# Rim lock for timber house doors

**Who and why**
- For joiners and landlords who fit inward-opening front doors and want a latch and a key-operated deadbolt in one surface-mounted lock, with no pocket cut in the door.
- Closing the door latches it. A lever handle on each side draws the latch. One key works the deadbolt from either side.

**Volume and cost**
- 60,000 a year.
- Factory cost at most €11, without handles and keeper.

**What it must fit**
- Door 45 mm thick, already drilled: a spindle hole, and a 26 mm bore for the outside key entry centred 56.5 mm below it. Both are centred 33.5 mm from the door's edge.
- The outside key entry stands 3 to 8 mm beyond the door.
- 8 mm square spindle. The handles have no springs and need 0.4 N m to stay level.
- Gap between door edge and frame: 4 mm.
- Our present keeper: a latch pocket 20 mm high, centred 9 mm above the spindle axis, and a deadbolt pocket 36 × 13 mm, centred 44 mm below that axis and 12.5 mm off the door's face.

**Limits**
- On the door's face: 125 mm high, 70 mm wide, 50 mm deep, without handles or the projecting bolts.
- Mass: 1 kg.

**Use and loads**
- Latch projects at least 12 mm, deadbolt at least 16 mm.
- Handle draws the latch within 50° and 2 N m.
- Thrown deadbolt holds 1 kN on its end and 1 kN sideways. Latch holds 1 kN sideways.
- Outside key entry takes a 1 kN push.
- Handle takes 20 N m against its stop.
- At least 10,000 different keys.
- Rain outside, damp hallway inside. No fire or security grade.

**Maker**
- A lock maker. Assembly is by hand at a bench, without filing or fitting, and mostly from one side.

---

## What the door and keeper fix

I measure from the spindle axis line toward the forend (the plate on the door's edge), upward from the lock's lower end, and outward from the door's face. The keeper puts the latch 53 mm above the deadbolt. With the spindle at 81.5 mm, the latch is centred at 90.5 and the bolt at 37.5. The 26 mm bore is centred at 25.

These heights fit a case 112 mm high, 60 wide and 25 deep. The worst loads are 1 kN along the bolt, and 1 kN sideways on either head, taken 3 mm outside the forend.

## Choosing the layout

| Question | Option | Sized at the limits | Result |
|---|---|---|---|
| Case | Zinc casting, 2.5 mm walls | about 17,000 mm² of wall: 285 g | loses on metal cost |
| | Folded steel, 1.5 mm | same area: 200 g | chosen |
| Key entry | Bought profile cylinder | 33 mm high | does not enter a 26 mm bore |
| | Own round cylinder, 25 mm | 0.5 mm clear all round | chosen |
| Bolt drive | 18 mm in one turn | crank radius about 10 mm; 3.5 mm of tail left above its slots | about 330 MPa under 1 kN |
| | 9 mm a turn, two turns | crank radius 5 mm; 8.5 mm left | about 110 MPa, chosen |
| Two cylinders | One shared cam | the plug without a key is locked and holds the other | cannot work |
| | A cam for each | crank pins pass with 0.6 mm between them | chosen |

## Locking the bolt without loading the key

A tumbler, two plates joined by two bridges, pivots on a pillar. One bridge is the catch. It drops behind teeth 2 mm high on the bolt's tail. End load then runs through catch, plates and pillar, and spares the cams.

The pivot lies 3 mm above the catch's middle, so 1 kN pushing the bolt in presses the catch down with 3 N m. The tail's weakest section is 8.5 × 5 mm, with its middle 5.25 mm from the load: 24 MPa direct plus 87 MPa bending. The 6 mm pillar sees about 150 MPa in bending.

Each cam is an eccentric disc with a crank pin. The disc lifts the tumbler, then the pin enters a slot under the tail and moves it one 9 mm step. The tail is two like plates, each 2.5 mm thick, one for each cam. A single 5 mm plate would need 4 mm holes punched through more than their own diameter.

A bolt rest on the case faces a guide stump on the back plate, and holds the tail when the keeper levers the bolt sideways.

## Drawing the latch and holding up the handles

The follower's arm has a peg at 19.5 mm radius. A turn of 43.9° draws the latch 14.5 mm, flush with the forend. The peg touches only one side of the tail's hook, so a closing door pushes the latch in without moving the handle.

The latch spring gives about 3 N out and 7 N drawn. At 19.5 mm that is under 0.15 N m, too little for unsprung handles, so a torsion spring of 2.2 mm wire surrounds the follower's hub. Wound up 47° when fitted, it gives 0.63 N m at rest and 1.23 N m at full turn.

A lobe on the follower stops against a 7 mm steel post. At 20 N m and an 18 mm lever the post takes 1.1 kN. Its 4 mm tenon in the back plate sees about 75 MPa in shear.

Sideways load tips the latch tail against a pillar's foot. Where the bar meets the head's riser it is 5.7 × 3 mm and sees about 250 MPa in bending, plus twist, because the head lies lower than the bar. That calls for hardened alloy steel.

## Ten thousand keys in a 25 mm body

Five pins with six depths give 7,776 keys. Seven depths give 16,807.

The pins stand above the plug. On the centre of a 25 mm body they would have 6.15 mm above the bore. The driver and cap alone take 5.5 mm. Setting the plug 4.5 mm below the body's centre gives 10.65 mm. It also puts the plug axis 20.5 mm above the lock's lower end.

## Pieces, materials and processes

| Piece | Material | Process and what it asks |
|---|---|---|
| Case | steel DC01, painted | progressive die; one thickness, relief slits at the corners |
| Back plate | steel S355, 2 mm | progressive die; tab folded from its own notch |
| Pillars, bolt rest, post, stump | steel C10C | cold heading; no undercuts; welded or riveted |
| Latch head, bolt head | zinc, chromed | die-cast round the tails; draft, holes in the tails |
| Follower | zinc, chromed | die-cast; spindle square broached at its waist |
| Boss, housing, barrel | zinc | die-cast; even walls, stock where cut |
| Latch tail | steel 42CrMo4 | blanked, hardened |
| Bolt tails, tumbler plates | steel 16MnCr5 | blanked, case hardened |
| Tumbler bridges | steel C45 | blanked, left soft for staking |
| Cams | sintered steel | pressed and hardened; one shape for both sides |
| Plugs, outer body, pins, caps | brass C360 | turned, then drilled or milled as needed |
| Key | nickel silver | stamped, milled, cut to code |
| Springs | spring steel; stainless 304 for the pins | wound from wire |

Bought: twelve screws, namely four M3×6, two M4×12, two M4×8 and four M2×6.

## Building it from the open back

1. Weld pillars and bolt rest into the case in a jig, rivet the post, stake the boss, and paint.
2. Fill the inner cylinder with plug, cam, pins and caps. Screw it and the housing together through the case.
3. Pass the latch's nose into its window and lower its tail. Add the latch spring, follower spring and follower.
4. Add the tumbler spring and tumbler. Slide the bolt in through the forend.
5. Fill the outer cylinder likewise. Rivet the stump to the back plate, screw on the cylinder, then its cam.
6. Grease, park both cams, and close the case with the four M3 screws.

## Check against the brief

- **Size:** met. 112 × 60 mm, and 42 mm off the door at the housing.
- **Mass:** met, 0.81 kg without keeper.
- **Bore and key entry:** met. 25 mm across, 5 mm beyond a 45 mm door.
- **Spindle and drillings:** met. 8.15 mm square at the waist, axes on the given centres.
- **Edge gap:** met. The forend takes 1.5 mm, and the withdrawn bolt stands 0.5 mm beyond it, 1.3 at the end of its play.
- **Keeper:** met. The latch is 18.5 mm high, the bolt at most 35.2 × 12.2.
- **Latch projection:** met, 14.5 mm, or 14.0 at its crowned edges.
- **Deadbolt projection:** met. 18.5 mm, and 17.1 at its crowned edges when pushed back against the catch.
- **Handle:** met by calculation. 43.9° and about 1.35 N m.
- **Holding handles level:** met by calculation. 0.63 N m; an estimated 0.45 if the coil shifts onto the hub, to be tested.
- **Bolt and latch loads:** met by calculation for the bolt's end load; sideways loads to be tested, once the latch tail's twist has been added to its 250 MPa.
- **1 kN on the key entry, 20 N m on the handle:** to be tested. The zinc follower is the doubt: the stress in its lobe and round its square must be worked out before release.
- **Keys:** met, 16,807.
- **Rain and damp:** to be tested. The street side is brass, but nothing seals the keyway.
- **Assembly:** met as to working mostly from one side. Only the bolt, boss and housing reach the case from other sides than its open back. That no fitting is needed isn't shown: the back plate has 0.1 mm a side on the post and the pivot's screw, and the spread of the welded pillars has to be set against that.
- **Cost:** not costed. Pieces, finishes and labour have to be priced against the €11. The folded case, cast housing, one cam shape for both sides and like bolt plates serve it.

Trade-offs that I accept:

- A thrown bolt can be pushed back about 0.8 mm before the catch holds it.
- One bolt plate alone would yield at an estimated 1.2 kN, so a good margin depends on the two sharing the load.
- The latch tail's alloy steel is dear for this lock. I accept it until the costing; if the sum is too high, the tail needs a thicker section in a cheaper steel.
- Four relief slits stay open at the case's corners.
- The latch's lip curls with the fold and needs grease.
- The back plate closes over hidden parts. Chamfers on stump and follower ease it.
- The key does not draw the latch, so the door needs both handles.

design.py (build123d, millimetres) builds the pieces and their assembly, and ends with product, the parts list, where each made piece names the folder of its shop programs. Its other words: bodies: what moves as one, the first standing still; joins: how the copies of a body hold; joints: a tree, each at 0 in the pose drawn; holds_by: the pair that keeps a setting, or hand, or load; stops: copies that meet at the end of a range; followers: pushed along until they touch; springs: their two ends; order: each copy with the way it comes from, and how far; show: about six seconds of the product at work; stands: false if it is held, hung or bolted down; mounted: what a wall, door or bench holds; pushed: stays until it is moved on; yearly: how many are made in a year; spec: the ratings, loads, sizes and flows of such a product. Part 1 of 2:

FILE: design.py
"""Vertical rim lock: a spring latch drawn by a handle, and a two-turn deadbolt driven by a pin cylinder on each side.
The keys work only the deadbolt: the spindle passes through the door and has a handle on each side.

Flat pieces are drawn as seen from the room: X toward the forend, Y up, Z (the level) out of the door's face.
The pieces of a cylinder have their origin at the middle of the plug's face.
"""
from math import acos, asin, atan2, cos, degrees, hypot, radians, sin, sqrt, tan

from build123d import *


DRAFT, EDGE, PLAY = 1, 0.3, 0.3
CONE = tan(radians(31))  # slope of a 118 degree point
M2_CLEAR, M3_CLOSE, M3_CLEAR, M4_CLEAR = 2.2, 3.2, 3.4, 4.5  # ISO 273

# Case
HEIGHT, WIDTH, DEPTH, BACKSET, FLANGE, FLANGE_R = 112, 60, 25, 35, 15, 1.5
SHEET, BEND_R = 1.5, 0.8
REAR, FOLD, INSIDE, MID = BACKSET - WIDTH, SHEET + BEND_R, DEPTH - SHEET, DEPTH / 2
END_INSET, CORNER_GAP, WINDOW_PLAY = 0.3, 0.2, 0.35
RELIEF, RELIEF_L = 0.75, 2  # slit beside the top and bottom folds
FIXING_D, FIXINGS = 5.5, [(REAR + 5.5, y) for y in (7, HEIGHT - 7)]
FLANGE_HOLE, FLANGE_SINK, FLANGE_HOLES = 4.5, 6.5, (13.5, 75.5)
LIP_W, LIP_ANGLES = 9.6, (6, 48)  # the lip curls with the fold instead of lying flat
DIMPLE_D, DIMPLE_H = 3, 1.5  # seat of the latch spring

# Back plate, pillars, post, stump and bolt rest
PLATE_LEVEL, PLATE_T, PLATE_BEND_R, PLATE_NOTCH = 2, 2, 1.6, (18, 21, 3)
PLATE_TOP = PLATE_LEVEL + PLATE_T
TAB_W, TAB_Y = 8, 105.5  # keeps the latch tail on its pillar's foot
PILLAR_D, FOOT_D, FOOT_LEVEL, PILLAR_THREAD = 6, 9, 16.7, (3, 2.5, 6, 8)  # thread: size, core, tapped, drilled
RING_W, RING_H, RING_LAND = 0.4, 0.4, 0.4  # a stud's weld projection stands beyond its length, and melts down until the land seats
LATCH_PILLAR, PIVOT = (11, 101), (-17, 41)
PILLARS = [LATCH_PILLAR, PIVOT, *[(x, 14.5) for x in (15.5, -15.5)]]  # the last three and the stump carry the outer cylinder
POST, POST_HEAD, POST_MARK = (-18, 75.5), (7, 0.4), (1.2, 0.1)  # the riveting tool leaves a mark in the head
POST_D, TENON_D = 7, 4
STUMP, STUMP_D, STUMP_TIP, STUMP_HEAD = (8.5, 49), 6.5, 4, (6, 0.8)

# Follower and boss
FOLLOWER_Y, BOSS_D, BOSS_H = 81.5, 22.5, 6.3
STEP_D, STEP_H, NECK_D, MOUTH_D = 20.7, 3.6, 18, 16.6
SQUARE, SQUARE_CAST, SQUARE_DRAFT = 8.15, 7.6, 2  # broached for the standard 8 mm square spindle; its mouths stay as cast
SQUARE_WAIST = (PLATE_LEVEL + DEPTH + BOSS_H) / 2
JOURNAL_D, HUB_D, JOURNAL_PLAY = 14.3, 16.8, 0.25
SPIGOT_D, RIM_D, RIM_H = 19, 20.6, 0.7
ARM_LEVEL, ARM_T, ARM_R, ARM_ROOT, PEG_D, PEG_L = 5, 4.4, 19.5, (3, -7.5), 5, 5
SPRING_PEG_R, SPRING_PEG_D, SPRING_PEG_TOP = 15.5, 3.6, 12.2

# Latch
LATCH_Y, LATCH_H, LATCH_OUT, LATCH_LAND, LATCH_CROWN = 90.5, 18.5, 14.5, 3, 0.5
LATCH_FRONT, LATCH_BACK = INSIDE - 0.55, PLATE_TOP + PLAY
BEVEL, BEVEL_R = 50, 0.8  # to the slide; bevel and lip are greased
HEAD_ROOT, HEAD_R, HEAD_DRAFT, CORE_WALL = BACKSET - 3.5, 0.6, 0.6, 1.8  # of both heads
LATCH_TAIL_T, HOOK_W, HOOK_FOOT, TANG_W, TANG_END, TONGUE_W = 3, 3.5, 94, 14, 40.5, 5.2
LATCH_IN = LATCH_OUT + PLAY  # the tail meets its pillar while the nose is still in the window
LATCH_KEY, LATCH_KEY_D = (34.5, LATCH_Y), 4  # hole that the zinc keys in
LATCH_SPRING_Y, LATCH_SPRING_D, LATCH_WIRE = 97.7, 7.5, 0.55
LATCH_TAIL_TOP = FOOT_LEVEL - 0.1
LATCH_AXIS, TAB_H = LATCH_TAIL_TOP - LATCH_TAIL_T / 2, LATCH_TAIL_TOP - LATCH_TAIL_T - PLAY - PLATE_LEVEL

# Deadbolt
BOLT_Y, BOLT_H, BOLT_T, BOLT_OUT, BOLT_CROWN = 37.5, 35, 12, 18.5, 0.6
STEP, TURNS, OVERSTEP, OVERRUN = 9, 2, 0.15, 0.5  # a cam drives a little past a step, and the stump's slot runs further
THROW = STEP * TURNS
TAIL_LEVEL, TAIL_T, TAIL_PLAY = 11.8, 2.5, 0.15  # two like plates meet at this level, one for each cam
TAIL_TOP, TANG_H, TAIL_END, TOOTH_W, TOOTH_ROOT = 54.2, 30, 50, 4.2, 28.5
NOTCH_FLOOR, NOTCH_TOP, GATE_TOP, NOTCH_PLAY = 37, 39, 43.5, 0.8
REST_LEVEL = TAIL_LEVEL + TAIL_T + TAIL_PLAY
BOLT_KEYS, BOLT_KEY_D = [(42, BOLT_Y + y) for y in (-9, 0, 9)], 4  # holes that the zinc keys in

# Tumbler and cams
TUMBLER_GAP, TUMBLER_LIFT = 2 * TAIL_T + 0.8, 10.5  # tumbler plates and cams stand clear of the tail on both sides
BRIDGE_W, BRIDGE_T, BRIDGE_TENON, BRIDGE_HEAD = 4.4, 2, 3.2, (4, 0.5, 2.6)
CATCH, SPACER = (5.2, NOTCH_FLOOR + BRIDGE_T / 2), (-18, 49)  # the two bridges between the plates
BRIDGES = [Pos(*CATCH), Pos(*SPACER) * Rot(0, 0, 90)]
EYE_R, HEEL, TOE = 5.5, (-9, 28.9), (9.5, 27.8)  # a cam lifts the straight belly from heel to toe
NOSE_TOP, EAR_R = 40.6, 3.2
HOOK_HOLE, HOOK_HOLE_D = (-5.5, 40.6), 1.6
CAM_D, CAM_OFFSET, CAM_T = 18, 1.5, 2  # an eccentric disc that lifts the tumbler and shuts the keyway's end
CAM_R, CAM_PIN_D = 5, 4.5  # its crank pin enters and leaves the tail's slots near dead centre
CAM_PIN_L = TUMBLER_GAP / 2 - PLAY  # each pin passes the other, which is parked
TONGUE, TONGUE_FOOT, TONGUE_PLAY = (3.1, 7, 1.1), -1, 0.075  # keys the cam in a slot of the plug
CAM_SCREWS, CAM_SINK, PLUG_THREAD = [(x, 0) for x in (-3.8, 3.8)], 4.6, (2, 1.6, 5, 6.2)
CAM_SEAT = TUMBLER_GAP / 2 + CAM_T
KEY_TURN = [-129.5, 781]  # from the tail's end tooth to its plain edge

# Cylinders
PLUG_Y = 20.5
HOUSING_W, HOUSING_H, HOUSING_T, HOUSING_Y, HOUSING_TAPER, HOUSING_R, WALL = 29.5, 40, 17, 26.4, 10, 0.6, 2.2
BORDER_INSET, BORDER_W, BORDER_DEPTH = 1.2, 0.8, 0.7
BARREL_D, BARREL_RECESS = 16.5, 14.2
RIB_W, EAR_T, EAR_W, SCREW_BOSS_D, FACING = 5.8, 2, 25, 8, 0.4
INNER_SCREWS, HOUSING_THREAD = [(x, 12.7) for x in (-8.2, 8.2)], (4, 3.3, 9.6, 11.7)
OUTER_D, OUTER_L = 25, 50  # for the standard 26 mm door bore
ECCENTRIC, NOSE_D = 4.5, 15.5
OUTER_SCREWS, BODY_THREAD = [(x, 10) for x in (-6.8, 6.8)], (4, 3.3, 8, 10.5)
PLUG_HEAD_D, DISH_D, DISH_Y = 13.8, 6, -3.4
BORE, PLUG_D, PLUG_HEAD_T, RECESS_D = 12.7, 12.64, 1.5, 14
END_PLAY = 0.1  # of a plug between its head and its cam; no more than the pins' play, so that the key draws out
BARREL_PLAY = 0.1  # in the case
SLOT_W, SLOT_DEPTH = TONGUE[0] + TONGUE_PLAY, TONGUE[2] + 0.1
KEYWAY_W, KEYWAY_TOP, KEYWAY_FOOT = 2.4, 2, -7
SLIT = 0.6  # the wards leave a straight way for the saw
WARDS = [(-1, 1.9, -SLIT / 2), (1, 0.5, SLIT / 2), (-1, -2.1, -SLIT / 2), (1, -4.8, 0.4)]  # side, height and reach of each vee
INNER_FACE, BODY_L = DEPTH + HOUSING_T, OUTER_L + PLATE_LEVEL
INNER_L, OUTER_BORE_L, EAR_LEVEL = INNER_FACE - TAIL_LEVEL - CAM_SEAT, OUTER_L + TAIL_LEVEL - CAM_SEAT, INSIDE - INNER_FACE

# Pins and key
CHAMBERS = [5 + 3.7 * i for i in range(5)]
CHAMBER_D, CHAMBER_FLOOR, CHAMBER_TOP = 3, -2.05, OUTER_D / 2 + ECCENTRIC
CUTS = {pin: 1.2 - 0.4 * i for i, pin in enumerate("ABCDEFG")}  # seven depths in five chambers give 16807 codes
CODE = "CFBEA"  # this lock's; each lock is pinned, and its keys cut, to a code of its own
PIN_D, PIN_TIP, DRIVER_L, CAP_D, CAP_L = 2.9, 0.8, 4, 3.05, 1.5
PIN_SPRING_D, PIN_WIRE = 2.7, 0.18
KEY_T, KEY_PLAY, KEY_L, KEY_FOOT, KEY_TOP, CUT_FLAT, RUN_OUT = 2.2, 0.15, 25, -6.2, 1.6, 1.2, -1.5
BOW_X, BOW_D, BOW_HOLE_X, BOW_HOLE_D, KEY_SHOULDER = -17, 24, -23, 5, 2
# Vee grooves that clear the wards: side, height and depth
GROOVES = [(side, min(y, KEY_TOP), KEY_T / 2 + KEY_PLAY - side * reach - max(y - KEY_TOP, 0)) for side, y, reach in WARDS]
SHEAR, CAP_SEAT = PLUG_D / 2, CHAMBER_TOP - 0.1 - CAP_L
PIN_REST = WARDS[2][1] + (PIN_TIP - SLIT) / 2  # without a key, a pin's point lies on the flank of a ward
DROP = {pin: CUTS[pin] - PIN_REST for pin in sorted(CODE)}
PIN_SPRING_L = CAP_SEAT - SHEAR - DRIVER_L

# Torsion springs
FOLLOWER_COIL, FOLLOWER_COIL_LEVEL, FOLLOWER_TURNS = (2.2, 10.5, 2.35), 10.7, 4  # coil: wire, mean radius, pitch
TUMBLER_COIL, TUMBLER_COIL_LEVEL, TUMBLER_TURNS, TUMBLER_START, CRANK = (1, 5.5, 1.6), 22.8, 3, 185, 3


def polar(r, angle):
    return r * cos(radians(angle)), r * sin(radians(angle))


def bearing(x, y, axis=(0, FOLLOWER_Y)):
    """Distance and direction of a point from an axis, usually the follower's."""
    return hypot(x - axis[0], y - axis[1]), degrees(atan2(y - axis[1], x - axis[0])) % 360


def leg_on(distance, d):
    """Angle from a leg's root on the follower spring to the pin of diameter d that it presses on, and its length to there."""
    reach = FOLLOWER_COIL[1] + (FOLLOWER_COIL[0] + d) / 2
    return degrees(acos(reach / distance)), sqrt(distance**2 - reach**2)


# The follower's arm rests on a pillar; its lobe meets the post when the latch is flush
(PILLAR_R, PILLAR_ANGLE), (POST_R, POST_ANGLE) = bearing(*LATCH_PILLAR), bearing(*POST)
ARM_REST = PILLAR_ANGLE + degrees(acos((PILLAR_R**2 + ARM_R**2 - ((PILLAR_D + PEG_D) / 2) ** 2) / (2 * PILLAR_R * ARM_R)))
PEG_X, PEG_Y = polar(ARM_R, ARM_REST)
HANDLE_TURN = degrees(acos((PEG_X - LATCH_OUT) / ARM_R)) - ARM_REST
LOBE_REST = POST_ANGLE - degrees(asin((POST_D + PEG_D) / 2 / POST_R)) - HANDLE_TURN
(FIXED_ANGLE, FIXED_LEG), (MOVING_ANGLE, MOVING_LEG) = leg_on(POST_R, POST_D), leg_on(SPRING_PEG_R, SPRING_PEG_D)
FOLLOWER_START = LOBE_REST - MOVING_ANGLE
FOLLOWER_SPRING = (FOLLOWER_COIL, FOLLOWER_TURNS * 360 + (FOLLOWER_START - POST_ANGLE - FIXED_ANGLE) % 360, MOVING_LEG + 2, FIXED_LEG + 3)
HOOK_X = PEG_X - PEG_D / 2 + PLAY / 2
LATCH_SPRING_L = HOOK_X - HOOK_W - REAR - SHEET
# The tumbler spring has one leg on the rear wall and the other on the floor of the hook hole
HOOK_R, HOOK_ANGLE = bearing(HOOK_HOLE[0], HOOK_HOLE[1] - (HOOK_HOLE_D - TUMBLER_COIL[0]) / 2, PIVOT)
WALL_LEG = (REAR + SHEET + TUMBLER_COIL[0] / 2 - PIVOT[0] - polar(TUMBLER_COIL[1], TUMBLER_START)[0]) / sin(radians(TUMBLER_START))
TUMBLER_SPRING = (TUMBLER_COIL, TUMBLER_TURNS * 360 + (HOOK_ANGLE - degrees(acos(TUMBLER_COIL[1] / HOOK_R)) - TUMBLER_START) % 360,
                  WALL_LEG, sqrt(HOOK_R**2 - TUMBLER_COIL[1] ** 2), CRANK)
# A crank pin leaves the round tip of the tooth that it drives just past one step, which makes up for the plays of a rubbing bolt
TOOTH_Y = PLUG_Y + sqrt((CAM_R + CAM_PIN_D / 2 + TOOTH_W / 2) ** 2 - (STEP + OVERSTEP) ** 2)
LIP = sorted((LATCH_Y + side * half, angle) for side in (-1, 1) for half, angle in zip((LATCH_H / 2 + WINDOW_PLAY, LIP_W / 2), LIP_ANGLES))

UP, DOWN, STANDING = (Align.CENTER, Align.CENTER, Align.MIN), (Align.CENTER, Align.CENTER, Align.MAX), (Align.CENTER, Align.MIN)


def level(z):
    return Plane.XY.offset(z)


def turned(profile):
    """A round piece from its half section: (radius, z) from the axis back to the axis."""
    with BuildPart() as piece:
        with BuildSketch(Plane.XZ):
            Polygon(*profile, align=None)
        revolve(axis=Axis.Z)
    return piece.part


def blind_thread(d, core, tapped, drilled):
    """The room of a tapped blind hole, from z = 0 upward."""
    return turned([(0, 0), (d / 2, 0), (d / 2, tapped), (core / 2, tapped), (core / 2, drilled), (0, drilled + core / 2 * CONE)])


def channel(left, right, right_end=0):
    """Section of the case's face between two folded walls."""
    with BuildSketch() as section:
        Polygon((left, 0), (left + SHEET, 0), (left + SHEET, INSIDE), (right - SHEET, INSIDE),
                (right - SHEET, right_end), (right, right_end), (right, DEPTH), (left, DEPTH), align=None)
        fillet(section.vertices().group_by(Axis.Y)[-2], BEND_R)
        fillet(section.vertices().group_by(Axis.Y)[-1], FOLD)
    return section.sketch


def barrel_outline(play=0):
    """The inner barrel with its pin rib, where it passes through the case."""
    with BuildSketch() as outline:
        Circle(BARREL_D / 2 + EDGE + play)
        Rectangle(RIB_W + 2 * play, CHAMBER_TOP + play, align=STANDING)
    return outline.sketch


def case_holes():
    with BuildSketch() as holes:
        for places, d in ((FIXINGS, FIXING_D), ([POST], TENON_D + 0.1), ([(0, FOLLOWER_Y)], SPIGOT_D + 0.1)):
            with Locations(*places):
                Circle(d / 2)
        with Locations((0, PLUG_Y)):
            add(barrel_outline(BARREL_PLAY))
            with Locations(*INNER_SCREWS):
                Circle(M4_CLEAR / 2)
    return holes.sketch


def make_case():
    left, right = REAR + FOLD, BACKSET - FOLD
    middle, sill = (left + right) / 2, LATCH_BACK - WINDOW_PLAY
    with BuildPart() as case:
        # Rear wall, face and forend
        with BuildSketch(Plane.XZ):
            add(channel(REAR, BACKSET, -FLANGE))
        extrude(amount=-HEIGHT)
        fillet(case.edges().filter_by(Axis.X).group_by(Axis.Z)[0], FLANGE_R)
        with Locations((middle, 0, DEPTH), (middle, HEIGHT, DEPTH)):
            Box(right - left, 2 * (END_INSET + FOLD), 2 * FOLD, mode=Mode.SUBTRACT)
        # Top and bottom walls, which widen beyond their reliefs to close the corners
        with BuildSketch(Plane.YZ.offset(middle)):
            add(channel(END_INSET, HEIGHT - END_INSET))
        extrude(amount=(right - left) / 2 - RELIEF, both=True)
        with Locations(*[(middle, y) for y in (END_INSET + SHEET / 2, HEIGHT - END_INSET - SHEET / 2)]):
            Box(WIDTH - 2 * (SHEET + CORNER_GAP), SHEET, DEPTH - FOLD - RELIEF_L, align=UP)
        # Bolt windows, and the lip that the latch bears on as the door shuts
        with Locations((BACKSET, LATCH_Y, sill)):
            Box(2 * FOLD, LATCH_H + 2 * WINDOW_PLAY, DEPTH - FOLD - sill, align=UP, mode=Mode.SUBTRACT)
        for y, angle in LIP:
            with BuildSketch(Plane.XZ.offset(-y)):
                with Locations((right, DEPTH - FOLD)):
                    Polygon((0, 0), (2 * FOLD, 0), polar(2 * FOLD, 90 - angle), align=None)
        loft(ruled=True, mode=Mode.SUBTRACT)
        with Locations((BACKSET, BOLT_Y, MID)):
            Box(2 * FOLD, BOLT_H + 2 * WINDOW_PLAY, BOLT_T + 2 * WINDOW_PLAY, mode=Mode.SUBTRACT)
        # Holes in the flange and the face
        with Locations(*[Plane((BACKSET, y, -FLANGE / 2), z_dir=(1, 0, 0)) for y in FLANGE_HOLES]):
            CounterSinkHole(FLANGE_HOLE / 2, FLANGE_SINK / 2, SHEET, counter_sink_angle=90)
        with BuildSketch(level(INSIDE)):
            add(case_holes())
        extrude(amount=SHEET, mode=Mode.SUBTRACT)
        # Dimple for the latch spring
        for x, mode in ((REAR + SHEET, Mode.ADD), (REAR, Mode.SUBTRACT)):
            with Locations(Plane((x, LATCH_SPRING_Y, LATCH_AXIS), z_dir=(1, 0, 0))):
                Cone(DIMPLE_D / 2 + DIMPLE_H, DIMPLE_D / 2, DIMPLE_H, align=UP, mode=mode)
    return case.part


def back_plate_blank():
    """The post and the tumbler's pillar locate it."""
    holes = (([POST], TENON_D + 0.2), ([PIVOT], M3_CLOSE), ([p for p in PILLARS if p != PIVOT], M3_CLEAR), ([STUMP], TENON_D + 0.1),
             ([(0, FOLLOWER_Y)], JOURNAL_D + 2 * JOURNAL_PLAY), ([(0, PLUG_Y)], NOSE_D + 0.2), ([(x, PLUG_Y + y) for x, y in OUTER_SCREWS], M4_CLEAR))
    with BuildSketch() as blank:
        with Locations(((REAR + BACKSET) / 2, HEIGHT / 2)):
            RectangleRounded(WIDTH - 2 * (SHEET + PLAY), HEIGHT - 2 * (END_INSET + SHEET + PLAY), 1)
        with Locations((REAR, 0), (REAR, HEIGHT)):  # the fixing screws pass these corners
            RectangleRounded(*PLATE_NOTCH, mode=Mode.SUBTRACT)
        with Locations((LATCH_PILLAR[0], TAB_Y)):  # the tab is folded up out of this notch
            Rectangle(TAB_W + 2 * PLATE_T, HEIGHT - TAB_Y, align=STANDING, mode=Mode.SUBTRACT)
            with GridLocations(TAB_W + PLATE_T, 0, 2, 1):
                Circle(PLATE_T / 2, mode=Mode.SUBTRACT)
        for places, d in holes:
            with Locations(*places):
                Circle(d / 2, mode=Mode.SUBTRACT)
    return blank.sketch


def make_back_plate():
    with BuildPart() as plate:
        with BuildSketch():
            add(back_plate_blank())
        extrude(amount=PLATE_T)
        with BuildSketch(Plane.YZ.offset(LATCH_PILLAR[0])):
            with BuildLine():
                root = JernArc((TAB_Y, PLATE_T / 2), (1, 0), PLATE_BEND_R + PLATE_T / 2, 90)
                PolarLine(root @ 1, TAB_H - PLATE_T - PLATE_BEND_R, 90)
            trace(line_width=PLATE_T)
        extrude(amount=TAB_W / 2, both=True)
    return plate.part


def weld_ring(r, top):
    """The end of a stud of radius r before welding: a land, the ring projection, and a dish that takes the ring's metal."""
    outer = r - RING_LAND - RING_H
    inner = outer - RING_W
    return [(r, top), (r - RING_LAND, top), (outer, top + RING_H), (inner, top + RING_H), (inner - 2 * RING_H, top - RING_H), (0, top - RING_H)]


def welded_end(r, top):
    return [(r, top), (0, top)]


def pillar_profile(end):
    shank, foot, step = PILLAR_D / 2, FOOT_D / 2, FOOT_LEVEL - PLATE_TOP
    return [(0, 0), (shank - EDGE, 0), (shank, EDGE), (shank, step), (foot - EDGE, step), (foot, step + EDGE), *end(foot, INSIDE - PLATE_TOP)]


def make_pillar(end=welded_end):
    with BuildPart() as pillar:
        add(turned(pillar_profile(end)))
        add(blind_thread(*PILLAR_THREAD), mode=Mode.SUBTRACT)
    return pillar.part


def post_profile(end):
    body, tenon = POST_D / 2, TENON_D / 2
    return [(0, PLATE_LEVEL), (tenon - EDGE, PLATE_LEVEL), (tenon, PLATE_LEVEL + EDGE), (tenon, PLATE_TOP), (body, PLATE_TOP),
            (body, INSIDE), (tenon, INSIDE), *end]


def make_post():
    head, top = POST_HEAD[0] / 2, DEPTH + POST_HEAD[1]
    return turned(post_profile([(TENON_D / 2, DEPTH), (head, DEPTH), (head, top - 0.1), (head - 0.1, top), (POST_MARK[0] / 2, top), (0, top - POST_MARK[1])]))


def stump_profile(end):
    body, tip, shoulder, top = STUMP_D / 2, STUMP_TIP / 2, TAIL_LEVEL - TAIL_T - TAIL_PLAY, REST_LEVEL - 0.1
    return [*end, (TENON_D / 2, PLATE_TOP), (body, PLATE_TOP), (body, shoulder), (tip, shoulder), (tip, top - 0.6), (tip - 0.6, top), (0, top)]


def make_stump():
    head, low = STUMP_HEAD[0] / 2, PLATE_LEVEL - STUMP_HEAD[1]
    return turned(stump_profile([(0, low), (head - EDGE, low), (head, PLATE_LEVEL), (TENON_D / 2, PLATE_LEVEL)]))


def chamfered_profile(d, length, edge=0.2):
    return [(0, 0), (d / 2 - edge, 0), (d / 2, edge), (d / 2, length - edge), (d / 2 - edge, length), (0, length)]

def rest_profile(end):
    r = STUMP_D / 2
    return [(0, 0), (r - EDGE, 0), (r, EDGE), *end(r, INSIDE - REST_LEVEL)]


def make_bolt_rest():
    """Faces the stump, and holds the tail when the keeper levers the thrown bolt."""
    return turned(rest_profile(welded_end))


def boss_with(rim):
    """The stepped collar; rim is the end of its spigot, from the bore outward."""
    bore = (JOURNAL_D + JOURNAL_PLAY) / 2
    with BuildPart() as boss:
        with BuildSketch(Plane.XZ) as section:
            Polygon((bore, BOSS_H), (bore + BOSS_H * tan(radians(DRAFT)), 0), (HUB_D / 2, 0), *rim, (SPIGOT_D / 2, 0), (BOSS_D / 2, 0),
                    (STEP_D / 2, STEP_H), (NECK_D / 2, STEP_H + EDGE), (MOUTH_D / 2, BOSS_H), align=None)
            fillet(section.vertices().filter_by_position(Axis.Y, STEP_H - 0.1, STEP_H + 0.1), 1.2)
            fillet(section.vertices().group_by(Axis.Y)[-1].sort_by(Axis.X)[-1], 0.5)
        revolve(axis=Axis.Z)
    return boss.part


def make_boss():
    low = -SHEET - RIM_H
    return boss_with([(HUB_D / 2 + 0.1, low), (RIM_D / 2, low), (RIM_D / 2, -SHEET), (SPIGOT_D / 2, -SHEET)])


def follower_casting():
    """Before its square is broached."""
    front, rear, slope = DEPTH + BOSS_H, PLATE_LEVEL - 0.5, tan(radians(DRAFT))
    low, high = PLATE_TOP + PLAY, DEPTH - PLAY  # the hub's shoulders
    hub, journal, arm_top = HUB_D / 2, JOURNAL_D / 2, ARM_LEVEL + ARM_T
    with BuildPart() as follower:
        add(turned([(0, rear), (journal - 0.5, rear), (journal, PLATE_LEVEL), (journal + (low - PLATE_LEVEL) * slope, low),
                    (hub - (ARM_LEVEL - low) * slope, low), (hub, ARM_LEVEL), (hub - (high - ARM_LEVEL) * slope, high),
                    (journal + BOSS_H * slope, high), (journal, front), (0, front)]))
        # Drive arm and stop lobe
        for angle in (ARM_REST, LOBE_REST):
            with BuildSketch(level(ARM_LEVEL).rotated((0, 0, angle))):
                Polygon(ARM_ROOT, (ARM_R, -PEG_D / 2), (ARM_R, PEG_D / 2), (ARM_ROOT[0], PEG_D / 2), align=None)
                with Locations((ARM_R, 0)):
                    Circle(PEG_D / 2)
            extrude(amount=ARM_T, taper=DRAFT)
        with BuildSketch(level(ARM_LEVEL)):  # web between them
            Polygon((0, 0), (PEG_X, PEG_Y), polar(ARM_R, LOBE_REST), align=None)
        extrude(amount=ARM_T, taper=DRAFT)
        # Pegs for the latch's hook and the spring's leg
        with BuildSketch(level(arm_top)):
            with Locations((PEG_X, PEG_Y - PEG_L / 2)):
                SlotCenterToCenter(PEG_L, PEG_D - 0.2, rotation=90)
        extrude(amount=LATCH_TAIL_TOP - PLAY - arm_top, taper=DRAFT)
        with BuildSketch(level(arm_top)):
            with Locations(polar(SPRING_PEG_R, LOBE_REST)):
                Circle(SPRING_PEG_D / 2)
        extrude(amount=SPRING_PEG_TOP - arm_top, taper=DRAFT)
        with BuildSketch(level(SQUARE_WAIST)) as square:
            Rectangle(SQUARE_CAST, SQUARE_CAST)
        for way in (1, -1):
            extrude(square.sketch, amount=SQUARE_WAIST, dir=(0, 0, way), taper=-SQUARE_DRAFT, mode=Mode.SUBTRACT)
    return follower.part


def make_follower():
    with BuildPart() as follower:
        add(follower_casting())
        Box(SQUARE, SQUARE, DEPTH + BOSS_H, align=UP, mode=Mode.SUBTRACT)
    return follower.part


def latch_tail_outline():
    """A bar that runs between the top wall and a pillar, with a hook for the follower and a shoulder against the forend."""
    riser, shoulder, bar = LATCH_PILLAR[0] + PILLAR_D / 2 + LATCH_IN, BACKSET - SHEET, LATCH_PILLAR[1] + PILLAR_D / 2 + 0.2
    top, back = HEIGHT - END_INSET - SHEET - PLAY, HOOK_X - HOOK_W
    low, high = LATCH_Y - TANG_W / 2, LATCH_Y + TANG_W / 2
    with BuildSketch() as tail:
        Polygon((riser, low), (TANG_END, low), (TANG_END, high), (shoulder, high), (shoulder, top), (back + HOOK_W, top), (back, top - HOOK_W),
                (back, HOOK_FOOT), (HOOK_X, HOOK_FOOT), (HOOK_X, bar), (riser, bar), align=None)
        fillet(tail.vertices().filter_by(lambda v: v.Y > HOOK_FOOT + 0.1 or v.X > riser - 0.1), LATCH_TAIL_T / 2)
        with Locations((back, LATCH_SPRING_Y)):
            RectangleRounded(2 * HOOK_W, TONGUE_W, LATCH_TAIL_T / 2)
        with Locations(LATCH_KEY):
            Circle(LATCH_KEY_D / 2, mode=Mode.SUBTRACT)
    return tail.sketch


def make_latch_tail():
    with BuildPart() as tail:
        with BuildSketch(level(LATCH_TAIL_TOP)):
            add(latch_tail_outline())
        extrude(amount=-LATCH_TAIL_T)
    return tail.part


def latch_cores():
    """Pockets on both sides of the tail, which keep the head's walls thin."""
    pockets = ((LATCH_TAIL_TOP + CORE_WALL, LATCH_FRONT - CORE_WALL, 10), (LATCH_BACK + 4.2, LATCH_TAIL_TOP - LATCH_TAIL_T - CORE_WALL, 4.5))
    with BuildPart() as cores:
        for low, high, deep in pockets:
            with BuildSketch(Plane.YZ.offset(HEAD_ROOT)):
                with Locations((LATCH_Y, (low + high) / 2)):
                    RectangleRounded(LATCH_H - 5, high - low, 1)
            extrude(amount=deep, taper=2 * DRAFT)
    return cores.part


def make_latch_head():
    tip, crown_r = BACKSET + LATCH_OUT, (LATCH_H / 2) ** 2 / (2 * LATCH_CROWN)
    with BuildPart() as head:
        with BuildSketch(Plane.YZ.offset(HEAD_ROOT)):
            with Locations((LATCH_Y, (LATCH_FRONT + LATCH_BACK) / 2)):
                RectangleRounded(LATCH_H, LATCH_FRONT - LATCH_BACK, HEAD_R)
        extrude(amount=tip - HEAD_ROOT + 1, taper=HEAD_DRAFT)
        with Locations((tip - crown_r, LATCH_Y)):
            Cylinder(crown_r, DEPTH, align=UP, rotation=(0, 0, 180), mode=Mode.INTERSECT)
        with BuildSketch(Plane.XZ):  # bevel toward the door
            with Locations((tip, LATCH_FRONT - LATCH_LAND)):
                Polygon(polar(DEPTH, BEVEL), polar(-DEPTH, BEVEL), (DEPTH, -DEPTH), align=None)
        extrude(amount=-HEIGHT, mode=Mode.SUBTRACT)
        bevel = head.faces().filter_by(lambda f: abs(f.normal_at().X - sin(radians(BEVEL))) < 0.01)[0]
        fillet(bevel.edges().sort_by(SortBy.LENGTH)[-2:], BEVEL_R)
        add(latch_cores(), mode=Mode.SUBTRACT)
        add(make_latch_tail(), mode=Mode.SUBTRACT)
    return head.part


def bolt_tail_outline():
    """From the left end: two slots for the crank pin below, then the tang in the head, then the gate with its holding teeth."""
    left, low, prong = -TOOTH_W / 2, TOOTH_Y - TOOTH_W / 2, STUMP[0] - OVERRUN - (TAIL_TOP - GATE_TOP) / 2
    wall, notch = CATCH[0] + BRIDGE_W / 2 + NOTCH_PLAY, BRIDGE_W + 2 * NOTCH_PLAY
    teeth = [(left, NOTCH_FLOOR), (left, low)]
    for x in (STEP * i - left for i in range(TURNS)):
        teeth += [(x, low), (x, TOOTH_ROOT), (x + STEP - TOOTH_W, TOOTH_ROOT), (x + STEP - TOOTH_W, low)]
    foot, top = BOLT_Y - TANG_H / 2, BOLT_Y + TANG_H / 2
    tang = [(HEAD_ROOT + 1, foot), (TAIL_END, foot), (TAIL_END, top), (HEAD_ROOT + 1, top)]
    nose = [(prong, TAIL_TOP), (prong, GATE_TOP)]
    end, gate = [(wall + THROW + TAIL_T / 2, y) for y in (GATE_TOP, NOTCH_FLOOR)], []
    for x in (wall + STEP * i for i in range(TURNS, 0, -1)):
        gate += [(x - notch, NOTCH_FLOOR), (x - notch, NOTCH_TOP), (x - STEP, NOTCH_TOP), (x - STEP, NOTCH_FLOOR)]
    with BuildSketch() as tail:
        Polygon(*teeth, (HEAD_ROOT, low), *tang, (HEAD_ROOT, TAIL_TOP), *nose, *end, *gate, align=None)
        for corners, r in ((teeth, TOOTH_W / 2 - 0.02), (tang + end, TAIL_T / 2), (nose, 5), (gate, EDGE)):
            fillet(tail.vertices().filter_by(lambda v: any(hypot(v.X - x, v.Y - y) < 0.01 for x, y in corners)), r)
        with Locations((STUMP[0] + THROW / 2, STUMP[1])):
            SlotOverall(THROW + 2 * OVERRUN + STUMP_TIP, STUMP_TIP + 0.2, mode=Mode.SUBTRACT)
        with Locations(*BOLT_KEYS):
            Circle(BOLT_KEY_D / 2, mode=Mode.SUBTRACT)
    return tail.sketch


def make_bolt_tail(plates=1):
    with BuildPart() as tail:
        with BuildSketch(level(TAIL_LEVEL - TAIL_T)):
            add(bolt_tail_outline())
        extrude(amount=plates * TAIL_T)
    return tail.part


def make_bolt_head():
    tip, crown_r = BACKSET + BOLT_OUT, (BOLT_T / 2) ** 2 / (2 * BOLT_CROWN)
    with BuildPart() as head:
        with BuildSketch(Plane.YZ.offset(HEAD_ROOT)):
            with Locations((BOLT_Y, MID)):
                RectangleRounded(BOLT_H + 0.2, BOLT_T + 0.2, HEAD_R)
        extrude(amount=tip - HEAD_ROOT + 1, taper=HEAD_DRAFT)
        with Locations((tip - crown_r, 0, MID)):
            Cylinder(crown_r, 2 * HEIGHT, rotation=(90, 0, 180), mode=Mode.INTERSECT)
        add(make_bolt_tail(2), mode=Mode.SUBTRACT)
    return head.part


def tumbler_outline():
    """An eye for the pillar, a belly that a cam lifts, a nose for the catch and an ear for the spacer."""
    x, y = SPACER
    with BuildSketch() as plate:
        Polygon(Vector(PIVOT) + polar(EYE_R - 0.05, 220), HEEL, TOE, (TOE[0], NOSE_TOP), (CATCH[0] - BRIDGE_W / 2, NOSE_TOP),
                (x + EAR_R / 2, y + 1), (x - EAR_R + 0.1, y), align=None)
        with Locations(SPACER):
            SlotOverall(2 * EAR_R + 1, 2 * EAR_R, rotation=90)
        with Locations(PIVOT):
            Circle(EYE_R)
        fillet(plate.vertices().filter_by(lambda v: v.Y < HEEL[1] + 0.1 or v.X > TOE[0] - 0.1), 1)
        for place, d in ((PIVOT, PILLAR_D + 0.2), (HOOK_HOLE, HOOK_HOLE_D)):
            with Locations(place):
                Circle(d / 2, mode=Mode.SUBTRACT)
        with Locations(*BRIDGES):
            Rectangle(BRIDGE_TENON + 0.1, BRIDGE_T + 0.1, mode=Mode.SUBTRACT)
    return plate.sketch


def make_tumbler_plate():
    with BuildPart() as plate:
        with BuildSketch():
            add(tumbler_outline())
        extrude(amount=SHEET)
    return plate.part


def bridge_outline(proud=0):
    """Two shoulders that space the plates, and two tenons that stand proud of them until they are staked."""
    with BuildSketch() as outline:
        Rectangle(BRIDGE_W, TUMBLER_GAP)
        Rectangle(BRIDGE_TENON, TUMBLER_GAP + 2 * (SHEET + proud))
    return outline.sketch


def make_tumbler_bridge():
    with BuildPart() as bridge:
        with BuildSketch():
            add(bridge_outline())
        extrude(amount=BRIDGE_T / 2, both=True)
        with GridLocations(0, TUMBLER_GAP + 2 * SHEET + BRIDGE_HEAD[1], 1, 2):
            Box(*BRIDGE_HEAD)
    return bridge.part


def torsion_spring(coil, angle, first, second, crank=0):
    """A right-hand coil that rises from +X through angle, with two straight legs; the second may end in a crank."""
    wire, radius, pitch = coil
    way, knee = Vector(polar(1, angle + 90)), 1.5 * wire if crank else 0
    with BuildPart() as spring:
        with BuildLine():
            turns = Helix(pitch, pitch * angle / 360, radius)
            Line((radius, -first), turns @ 0)
            leg = Line(turns @ 1, turns @ 1 + way * (second - knee))
            if crank:
                bend = TangentArc(leg @ 1, leg @ 1 + (way + (0, 0, 1)) * knee, tangent=way)
                Line(bend @ 1, bend @ 1 + (0, 0, crank - knee))
        with BuildSketch(Plane((radius, -first), z_dir=(0, 1, 0))):
            Circle(wire / 2)
        sweep()
    return spring.part


def make_follower_spring():
    return mirror(torsion_spring(*FOLLOWER_SPRING), Plane.XZ)


def make_tumbler_spring():
    return mirror(torsion_spring(*TUMBLER_SPRING), Plane.XZ)


def make_coil(d, wire, length):
    with BuildPart() as coil:
        Cylinder(d / 2, length, align=UP)
        Cylinder(d / 2 - wire, length, align=UP, mode=Mode.SUBTRACT)
    return coil.part


def housing_casting():
    """Before its two holes are drilled and tapped; the origin is on the plug's axis, at the case's face."""
    centre, shrink = (0, HOUSING_Y - PLUG_Y), 2 * HOUSING_T * tan(radians(HOUSING_TAPER))
    with BuildPart() as room:
        with BuildSketch():
            with Locations(centre):
                RectangleRounded(HOUSING_W - 2 * WALL, HOUSING_H - 2 * WALL, WALL + 1)
        extrude(amount=HOUSING_T - WALL, taper=HOUSING_TAPER)
        fillet(room.edges().group_by(Axis.Z)[-1], 0.5)
        for x, y in INNER_SCREWS:  # screw bosses, tied to the side walls
            with BuildSketch():
                with Locations((x + (3 if x > 0 else -3), y)):
                    SlotCenterToCenter(6, SCREW_BOSS_D)
            extrude(amount=HOUSING_T, taper=-2 * DRAFT, mode=Mode.SUBTRACT)
    with BuildPart() as housing:
        with BuildSketch():
            with Locations(centre):
                Rectangle(HOUSING_W, HOUSING_H)
        extrude(amount=HOUSING_T, taper=HOUSING_TAPER)
        fillet(housing.edges().filter_by_position(Axis.Z, 1, HOUSING_T), HOUSING_R)
        add(room.part, mode=Mode.SUBTRACT)
        with BuildSketch(level(HOUSING_T)):  # groove round the front panel
            with Locations(centre):
                for inset, mode in ((BORDER_INSET, Mode.ADD), (BORDER_INSET + BORDER_W, Mode.SUBTRACT)):
                    Rectangle(HOUSING_W - shrink - 2 * inset, HOUSING_H - shrink - 2 * inset, mode=mode)
        extrude(amount=-BORDER_DEPTH, mode=Mode.SUBTRACT)
        with BuildSketch(level(HOUSING_T)):
            Circle((BARREL_D + PLAY) / 2)
        extrude(amount=-WALL - 1, taper=-2 * DRAFT, mode=Mode.SUBTRACT)
        with Locations(*INNER_SCREWS):  # cored leads for the drill
            Cone(1.5, 1.05, 13, align=UP, mode=Mode.SUBTRACT)
    return housing.part


def make_housing():
    with BuildPart() as housing:
        add(housing_casting())
        with Locations(*INNER_SCREWS):
            add(blind_thread(*HOUSING_THREAD), mode=Mode.SUBTRACT)
    return housing.part


def barrel_casting(stock=FACING):
    """Before it is bored and drilled, with stock on its rear end and on the seat of the plug's head."""
    foot, ear = BARREL_D / 2 + EDGE, INNER_SCREWS[0][1] - 2
    with BuildPart() as barrel:
        with Locations((0, 0, EAR_LEVEL)):
            Cone(foot, BARREL_D / 2, -EAR_LEVEL, align=UP)
        # Pin rib, rear end and ears
        for length, taper in ((-EAR_LEVEL - WALL - PLAY, 0.9), (END_PLAY - INNER_L - stock - EAR_LEVEL, DRAFT)):
            with BuildSketch(level(EAR_LEVEL)):
                add(barrel_outline())
            extrude(amount=length, taper=taper)
        with BuildSketch(level(EAR_LEVEL)) as ears:
            Polygon((-8, 2), (8, 2), (EAR_W / 2, ear), (EAR_W / 2, CHAMBER_TOP), (-EAR_W / 2, CHAMBER_TOP), (-EAR_W / 2, ear), align=None)
            fillet(ears.vertices().filter_by_position(Axis.Y, ear - 1, CHAMBER_TOP), 3.5)
            with Locations(*INNER_SCREWS):
                Circle(M4_CLEAR / 2, mode=Mode.SUBTRACT)
        extrude(amount=-EAR_T, taper=2 * DRAFT)
        Cone(BORE / 2 - 0.75, BORE / 2 - EDGE, INNER_L + FACING, align=DOWN, mode=Mode.SUBTRACT)
        Cone(BARREL_RECESS / 2, BARREL_RECESS / 2 + 0.05, PLUG_HEAD_T - stock, align=DOWN, mode=Mode.SUBTRACT)
    return barrel.part


def chamber_planes(height):
    return [Plane((0, height, -z), z_dir=(0, 1, 0)) for z in CHAMBERS]


def cylinder_bores():
    """The plug's bore and the five pin chambers."""
    with BuildPart() as bores:
        Cylinder(BORE / 2, OUTER_BORE_L, align=DOWN)
        with Locations(*chamber_planes(0)):
            Cylinder(CHAMBER_D / 2, CHAMBER_TOP + 1, align=UP)
    return bores.part


def make_barrel():
    with BuildPart() as barrel:
        add(barrel_casting(stock=0))
        add(cylinder_bores(), mode=Mode.SUBTRACT)
    return barrel.part


def make_outer_body():
    with BuildPart() as body:
        with Locations((0, ECCENTRIC)):
            Cylinder(OUTER_D / 2, BODY_L, align=DOWN)
        chamfer(body.edges().sort_by(Axis.Z)[-1], 0.5)
        with Locations((0, 0, -BODY_L)):
            Cylinder(NOSE_D / 2, OUTER_BORE_L - END_PLAY - BODY_L, align=DOWN)
        add(cylinder_bores(), mode=Mode.SUBTRACT)
        Cylinder(RECESS_D / 2, PLUG_HEAD_T, align=DOWN, mode=Mode.SUBTRACT)
        with Locations(*[(x, y, -BODY_L) for x, y in OUTER_SCREWS]):
            add(blind_thread(*BODY_THREAD), mode=Mode.SUBTRACT)
    return body.part


def keyway():
    with BuildSketch() as section:
        with Locations((0, KEYWAY_FOOT)):
            Rectangle(KEYWAY_W, KEYWAY_TOP - KEYWAY_FOOT, align=STANDING)
        for side, y, reach in WARDS:
            with Locations((reach, y)):
                Polygon((0, 0), (side * KEY_T, -side * KEY_T), (side * KEY_T, side * KEY_T), align=None, mode=Mode.SUBTRACT)
    return section.sketch


def make_plug(length):
    head, body, chamber = PLUG_HEAD_D / 2, PLUG_D / 2, CHAMBER_D / 2
    with BuildPart() as plug:
        add(turned([(0, 0), (head - EDGE, 0), (head, -EDGE), (head, -PLUG_HEAD_T), (body, -PLUG_HEAD_T),
                    (body, EDGE - length), (body - EDGE, -length), (0, -length)]))
        with Locations((0, 0, -length)):  # slot and two tapped holes for the cam
            Box(SLOT_W, BORE, SLOT_DEPTH, align=UP, mode=Mode.SUBTRACT)
            with Locations(*CAM_SCREWS):
                add(blind_thread(*PLUG_THREAD), mode=Mode.SUBTRACT)
        with Locations((0, DISH_Y)):  # leads the key in
            Cone(0, DISH_D / 2, DISH_D / 2 * CONE, align=DOWN, mode=Mode.SUBTRACT)
        with Locations(*chamber_planes(CHAMBER_FLOOR)):
            add(turned([(0, 0), (chamber, chamber * CONE), (chamber, BORE), (0, BORE)]), mode=Mode.SUBTRACT)
        with BuildSketch():
            add(keyway())
        extrude(amount=-length, mode=Mode.SUBTRACT)
    return plug.part


def make_inner_plug():
    return make_plug(INNER_L)


def make_outer_plug():
    return make_plug(OUTER_BORE_L)


def cam_outlines():
    """The disc, the crank pin and the tongue."""
    with BuildSketch() as disc, Locations((0, -CAM_OFFSET)):
        Circle(CAM_D / 2)
    with BuildSketch() as pin, Locations((0, -CAM_R)):
        Circle(CAM_PIN_D / 2)
    with BuildSketch() as tongue, Locations((0, TONGUE_FOOT)):
        RectangleRounded(*TONGUE[:2], 0.5, align=STANDING)
    return disc.sketch, pin.sketch, tongue.sketch

def make_cam():
    with BuildPart() as cam:
        for outline, height in zip(cam_outlines(), (-CAM_T, -CAM_T - CAM_PIN_L, TONGUE[2])):
            extrude(outline, amount=height)
        fillet(cam.edges().filter_by_position(Axis.Z, -CAM_T, -CAM_T).sort_by(SortBy.RADIUS)[0], 0.5)
        with Locations(*[Plane((x, y, -CAM_T), z_dir=(0, 0, -1)) for x, y in CAM_SCREWS]):
            CounterSinkHole(M2_CLEAR / 2, CAM_SINK / 2, CAM_T, counter_sink_angle=90)
    return cam.part


def key_pin_profile(pin):
    """A 90 degree point, and a crowned top with a chamfer that leads it into the body's chamber."""
    r, tip, length = PIN_D / 2, PIN_TIP / 2, SHEAR - CUTS[pin]
    return [(0, 0), (tip, 0), (r, r - tip), (r, length - 0.3), (r - 0.2, length - 0.1), (0.5, length), (0, length)]


def make_key_pin(pin):
    return turned(key_pin_profile(pin))


def make_driver_pin():
    return turned(chamfered_profile(PIN_D, DRIVER_L, 0.1))


def make_chamber_cap():
    return turned(chamfered_profile(CAP_D, CAP_L))


def key_blank():
    """The key's side view: X runs from the shoulder to the tip."""
    middle, shoulder = (KEY_FOOT + KEY_TOP) / 2, KEY_TOP + KEY_SHOULDER
    tip = [(KEY_L - 2, KEY_FOOT), (KEY_L, KEY_FOOT + 2), (KEY_L, middle), (CHAMBERS[-1] + CUT_FLAT / 2, KEY_TOP)]
    with BuildSketch() as blank:
        Polygon((BOW_X, KEY_FOOT), *tip, (0, KEY_TOP), (0, shoulder), (BOW_X, shoulder), align=None)
        for x, d, mode in ((BOW_X, BOW_D, Mode.ADD), (BOW_HOLE_X, BOW_HOLE_D, Mode.SUBTRACT)):
            with Locations((x, middle)):
                Circle(d / 2, mode=mode)
    return blank.sketch


def make_key():
    half, flank = CUT_FLAT / 2, 3
    with BuildPart() as key:
        with BuildSketch():
            add(key_blank())
            with Locations(*[(x, CUTS[pin]) for x, pin in zip(CHAMBERS, CODE)]):
                Polygon((-half, 0), (half, 0), (half + flank, flank), (-half - flank, flank), align=None, mode=Mode.SUBTRACT)
        extrude(amount=KEY_T / 2, both=True)
        for side, y, deep in GROOVES:
            with BuildSketch(level(side * KEY_T / 2)):
                with Locations((RUN_OUT + KEY_L, y)):
                    SlotCenterToCenter(2 * KEY_L, 2 * deep)
            extrude(amount=-side * (deep - 0.02), taper=45, mode=Mode.SUBTRACT)
    return key.part


def make_screw(d, length):
    """ISO 7380 button head."""
    head, high, key = {3: (5.7, 1.65, 2), 4: (7.6, 2.2, 2.5)}[d]
    with BuildPart() as screw:
        with BuildSketch(Plane.XZ):
            with BuildLine():
                Polyline((key * 0.65, high), (0, high), (0, -length), (d / 2, -length), (d / 2, 0), (head / 2, 0), (head / 2, 0.3))
                RadiusArc((head / 2, 0.3), (key * 0.65, high), -head * 0.6)
            make_face()
        revolve(axis=Axis.Z)
        with BuildSketch(level(high)):
            RegularPolygon(key / 2, 6, major_radius=False)
        extrude(amount=-0.6 * high, mode=Mode.SUBTRACT)
    return screw.part


def make_cam_screw():
    """ISO 10642 M2 x 6."""
    with BuildPart() as screw:
        add(turned([(0, 0), (2.24, 0), (1, -1.24), (1, -6), (0, -6)]))
        with BuildSketch():
            RegularPolygon(0.65, 6, major_radius=False)
        extrude(amount=-0.8, mode=Mode.SUBTRACT)
    return screw.part


def at(x=0, y=0, z=0):
    """From the view from the room into the product's frame."""
    return Rot(90, 0, 0) * Pos(x, y, z)


def point(x, y, z):
    return [x, -z, y]


INNER, OUTER = at(0, PLUG_Y, INNER_FACE), at(0, PLUG_Y, -OUTER_L) * Rot(0, 180, 0)
FOLLOWER_COIL_SEAT = at(0, FOLLOWER_Y, FOLLOWER_COIL_LEVEL) * Rot(0, 0, FOLLOWER_START)
FLIP = Rot(180, 0, 0)
TUMBLER_COIL_SEAT = at(*PIVOT, TUMBLER_COIL_LEVEL) * Rot(0, 0, TUMBLER_START) * FLIP


def tips(seat, coil, angle, first, second, crank=0):
    """Where the two legs of a left-hand torsion spring end in the product."""
    _, radius, pitch = coil
    end = Vector(polar(radius, angle)) + polar(second, angle + 90)
    return [list((seat * Pos(x, -y, z)).position) for x, y, z in ((radius, -first, 0), (end.X, end.Y, pitch * angle / 360 + crank))]


def in_chamber(cylinder, z, height):
    return cylinder * Pos(0, height, -z) * Rot(-90, 0, 0)


def stack(pin):
    """Places of one key pin's copies: fallen in the inner cylinder, lifted by the key in the outer."""
    return [in_chamber(cylinder, CHAMBERS[CODE.index(pin)], height) for cylinder, height in ((INNER, PIN_REST), (OUTER, CUTS[pin]))]


if __name__ == "__main__":
    pillar, cam, cam_screw, driver, cap = make_pillar(), make_cam(), make_cam_screw(), make_driver_pin(), make_chamber_cap()
    tail, plate, bridge = make_bolt_tail(), make_tumbler_plate(), make_tumbler_bridge()
    key_pin = {pin: make_key_pin(pin) for pin in CODE}
    lifted_spring = make_coil(PIN_SPRING_D, PIN_WIRE, PIN_SPRING_L)
    fallen_spring = {pin: make_coil(PIN_SPRING_D, PIN_WIRE, PIN_SPRING_L + DROP[pin]) for pin in CODE}
    spring_seat = {pin: in_chamber(INNER, z, SHEAR + DRIVER_L - DROP[pin]) for z, pin in zip(CHAMBERS, CODE)}
    plate_screw, housing_screw, body_screw = make_screw(3, 6), make_screw(4, 12), make_screw(4, 8)
    cam_seats = [INNER * Pos(0, 0, -INNER_L), OUTER * Pos(0, 0, -OUTER_BORE_L)]
    assembly = Compound(children=[
        at() * make_case(),  # Case-1
        *[at(x, y, PLATE_TOP) * pillar for x, y in PILLARS],  # Pillar
        at(*STUMP, REST_LEVEL) * make_bolt_rest(),  # Bolt rest-1
        at(*POST) * make_post(),  # Post-1
        at(0, FOLLOWER_Y, DEPTH) * make_boss(),  # Boss-1
        at(0, 0, PLATE_LEVEL) * make_back_plate(),  # Back plate-1
        at(*STUMP) * make_stump(),  # Stump-1
        *[at(x, y, PLATE_LEVEL) * FLIP * plate_screw for x, y in PILLARS],  # Plate screw
        at(0, FOLLOWER_Y) * make_follower(),  # Follower-1
        FOLLOWER_COIL_SEAT * make_follower_spring(),  # Follower spring-1
        at() * make_latch_head(),  # Latch head-1
        at() * make_latch_tail(),  # Latch tail-1
        at(REAR + SHEET, LATCH_SPRING_Y, LATCH_AXIS) * Rot(0, 90, 0) * make_coil(LATCH_SPRING_D, LATCH_WIRE, LATCH_SPRING_L),  # Latch spring-1
        at() * make_bolt_head(),  # Bolt head-1
        *[at(0, 0, z) * tail for z in (0, TAIL_T)],  # Bolt tail
        *[at(0, 0, z) * plate for z in (TAIL_LEVEL - TUMBLER_GAP / 2 - SHEET, TAIL_LEVEL + TUMBLER_GAP / 2)],  # Tumbler plate
        *[at(0, 0, TAIL_LEVEL) * place * Rot(90, 0, 0) * bridge for place in BRIDGES],  # Tumbler bridge
        TUMBLER_COIL_SEAT * make_tumbler_spring(),  # Tumbler spring-1
        at(0, PLUG_Y, DEPTH) * make_housing(),  # Housing-1
        INNER * make_barrel(),  # Barrel-1
        *[at(x, PLUG_Y + y, INSIDE - EAR_T) * FLIP * housing_screw for x, y in INNER_SCREWS],  # Housing screw
        INNER * make_inner_plug(),  # Inner plug-1
        OUTER * make_outer_body(),  # Outer body-1
        *[at(x, PLUG_Y + y, PLATE_TOP) * body_screw for x, y in OUTER_SCREWS],  # Body screw
        OUTER * make_outer_plug(),  # Outer plug-1
        *[seat * cam for seat in cam_seats],  # Cam
        *[seat * Pos(x, y, (CAM_SINK - 4.48) / 2 - CAM_T) * FLIP * cam_screw for seat in cam_seats for x, y in CAM_SCREWS],  # Cam screw
        *[place * key_pin["A"] for place in stack("A")],  # Key pin A
        *[place * key_pin["B"] for place in stack("B")],  # Key pin B
        *[place * key_pin["C"] for place in stack("C")],  # Key pin C
        *[place * key_pin["E"] for place in stack("E")],  # Key pin E
        *[place * key_pin["F"] for place in stack("F")],  # Key pin F
        *[in_chamber(INNER, z, SHEAR - DROP[pin]) * driver for z, pin in zip(CHAMBERS, CODE)],  # Driver pin
        *[in_chamber(OUTER, z, SHEAR) * driver for z in CHAMBERS],  # Driver pin
        spring_seat["A"] * fallen_spring["A"],  # Inner pin spring A-1
        spring_seat["B"] * fallen_spring["B"],  # Inner pin spring B-1
        spring_seat["C"] * fallen_spring["C"],  # Inner pin spring C-1
        spring_seat["E"] * fallen_spring["E"],  # Inner pin spring E-1
        spring_seat["F"] * fallen_spring["F"],  # Inner pin spring F-1
        *[in_chamber(OUTER, z, SHEAR + DRIVER_L) * lifted_spring for z in CHAMBERS],  # Outer pin spring
        *[in_chamber(cylinder, z, CAP_SEAT) * cap for cylinder in (INNER, OUTER) for z in CHAMBERS],  # Chamber cap
        OUTER * Rot(0, 90, 0) * make_key(),  # Key-1
    ])

PAINT = "#5e5650 paint"


def made(name, material, finish, **more):
    return name, {"folder": name.lower().replace(" ", "_"), "material": material, "finish": finish, **more}


def copies(name, *numbers):
    return [f"{name}-{n}" for n in numbers]


INNER_PINS, OUTER_PINS = ([f"Key pin {pin}-{n}" for pin in CODE] for n in (1, 2))
INNER_SPRINGS = [f"Inner pin spring {pin}-1" for pin in CODE]
FOLLOWER_TIPS, TUMBLER_TIPS = tips(FOLLOWER_COIL_SEAT, *FOLLOWER_SPRING), tips(TUMBLER_COIL_SEAT, *TUMBLER_SPRING)
PLATES, TIES, TAILS = copies("Tumbler plate", 1, 2), copies("Tumbler bridge", 1, 2), copies("Bolt tail", 1, 2)
STUDS = copies("Pillar", 1, 2, 3, 4) + ["Bolt rest-1"]
FIRST, SECOND = range(1, 6), range(6, 11)
BACK, FRONT, ABOVE = [0, 1, 0], [0, -1, 0], [0, 0, 1]

product = {
    "name": "Rim lock",
    "yearly": 60000,
    "pieces": dict([
        made("Case", "steel DC01", PAINT),
        made("Pillar", "cold-heading steel C10C", PAINT, set=True),
        made("Bolt rest", "cold-heading steel C10C", PAINT, set=True),
        made("Post", "cold-heading steel C10C", PAINT, set=True),
        made("Boss", "zinc", PAINT, set=True),
        made("Back plate", "structural steel S355", "zinc steel"),
        made("Stump", "cold-heading steel C10C", "zinc steel", set=True),
        made("Follower", "zinc", "chrome"),
        made("Follower spring", "spring steel", "blackened steel"),
        made("Latch head", "zinc", "chrome"),
        made("Latch tail", "alloy steel 42CrMo4", "zinc steel"),
        made("Latch spring", "spring steel", "blackened steel"),
        made("Bolt head", "zinc", "chrome"),
        made("Bolt tail", "case-hardening steel 16MnCr5", "zinc steel"),
        made("Tumbler plate", "case-hardening steel 16MnCr5", "zinc steel"),
        made("Tumbler bridge", "steel C45", "zinc steel", set=True),
        made("Tumbler spring", "spring steel", "blackened steel"),
        made("Housing", "zinc", PAINT),
        made("Barrel", "zinc", "copper"),
        made("Inner plug", "brass C360", "brass"),
        made("Outer body", "brass C360", "brass"),
        made("Outer plug", "brass C360", "brass"),
        made("Cam", "sintered steel", "blackened steel"),
        *[made(f"Key pin {pin}", "brass C360", "brass") for pin in DROP],
        made("Driver pin", "brass C360", "brass"),
        # All ten pin springs are one part, drawn at the six lengths at which they sit
        *[made(f"Inner pin spring {pin}", "stainless steel 304", "stainless steel") for pin in DROP],
        made("Outer pin spring", "stainless steel 304", "stainless steel"),
        made("Chamber cap", "brass C360", "brass"),
        made("Key", "nickel silver", "nickel silver"),
        # The screws go in with thread locker
        ("Plate screw", {"bought": "ISO7380 M3x6", "finish": "zinc steel"}),
        ("Housing screw", {"bought": "ISO7380 M4x12", "finish": "zinc steel"}),
        ("Body screw", {"bought": "ISO7380 M4x8", "finish": "zinc steel"}),
        ("Cam screw", {"bought": "ISO10642 M2x6", "finish": "zinc steel"}),
    ]),
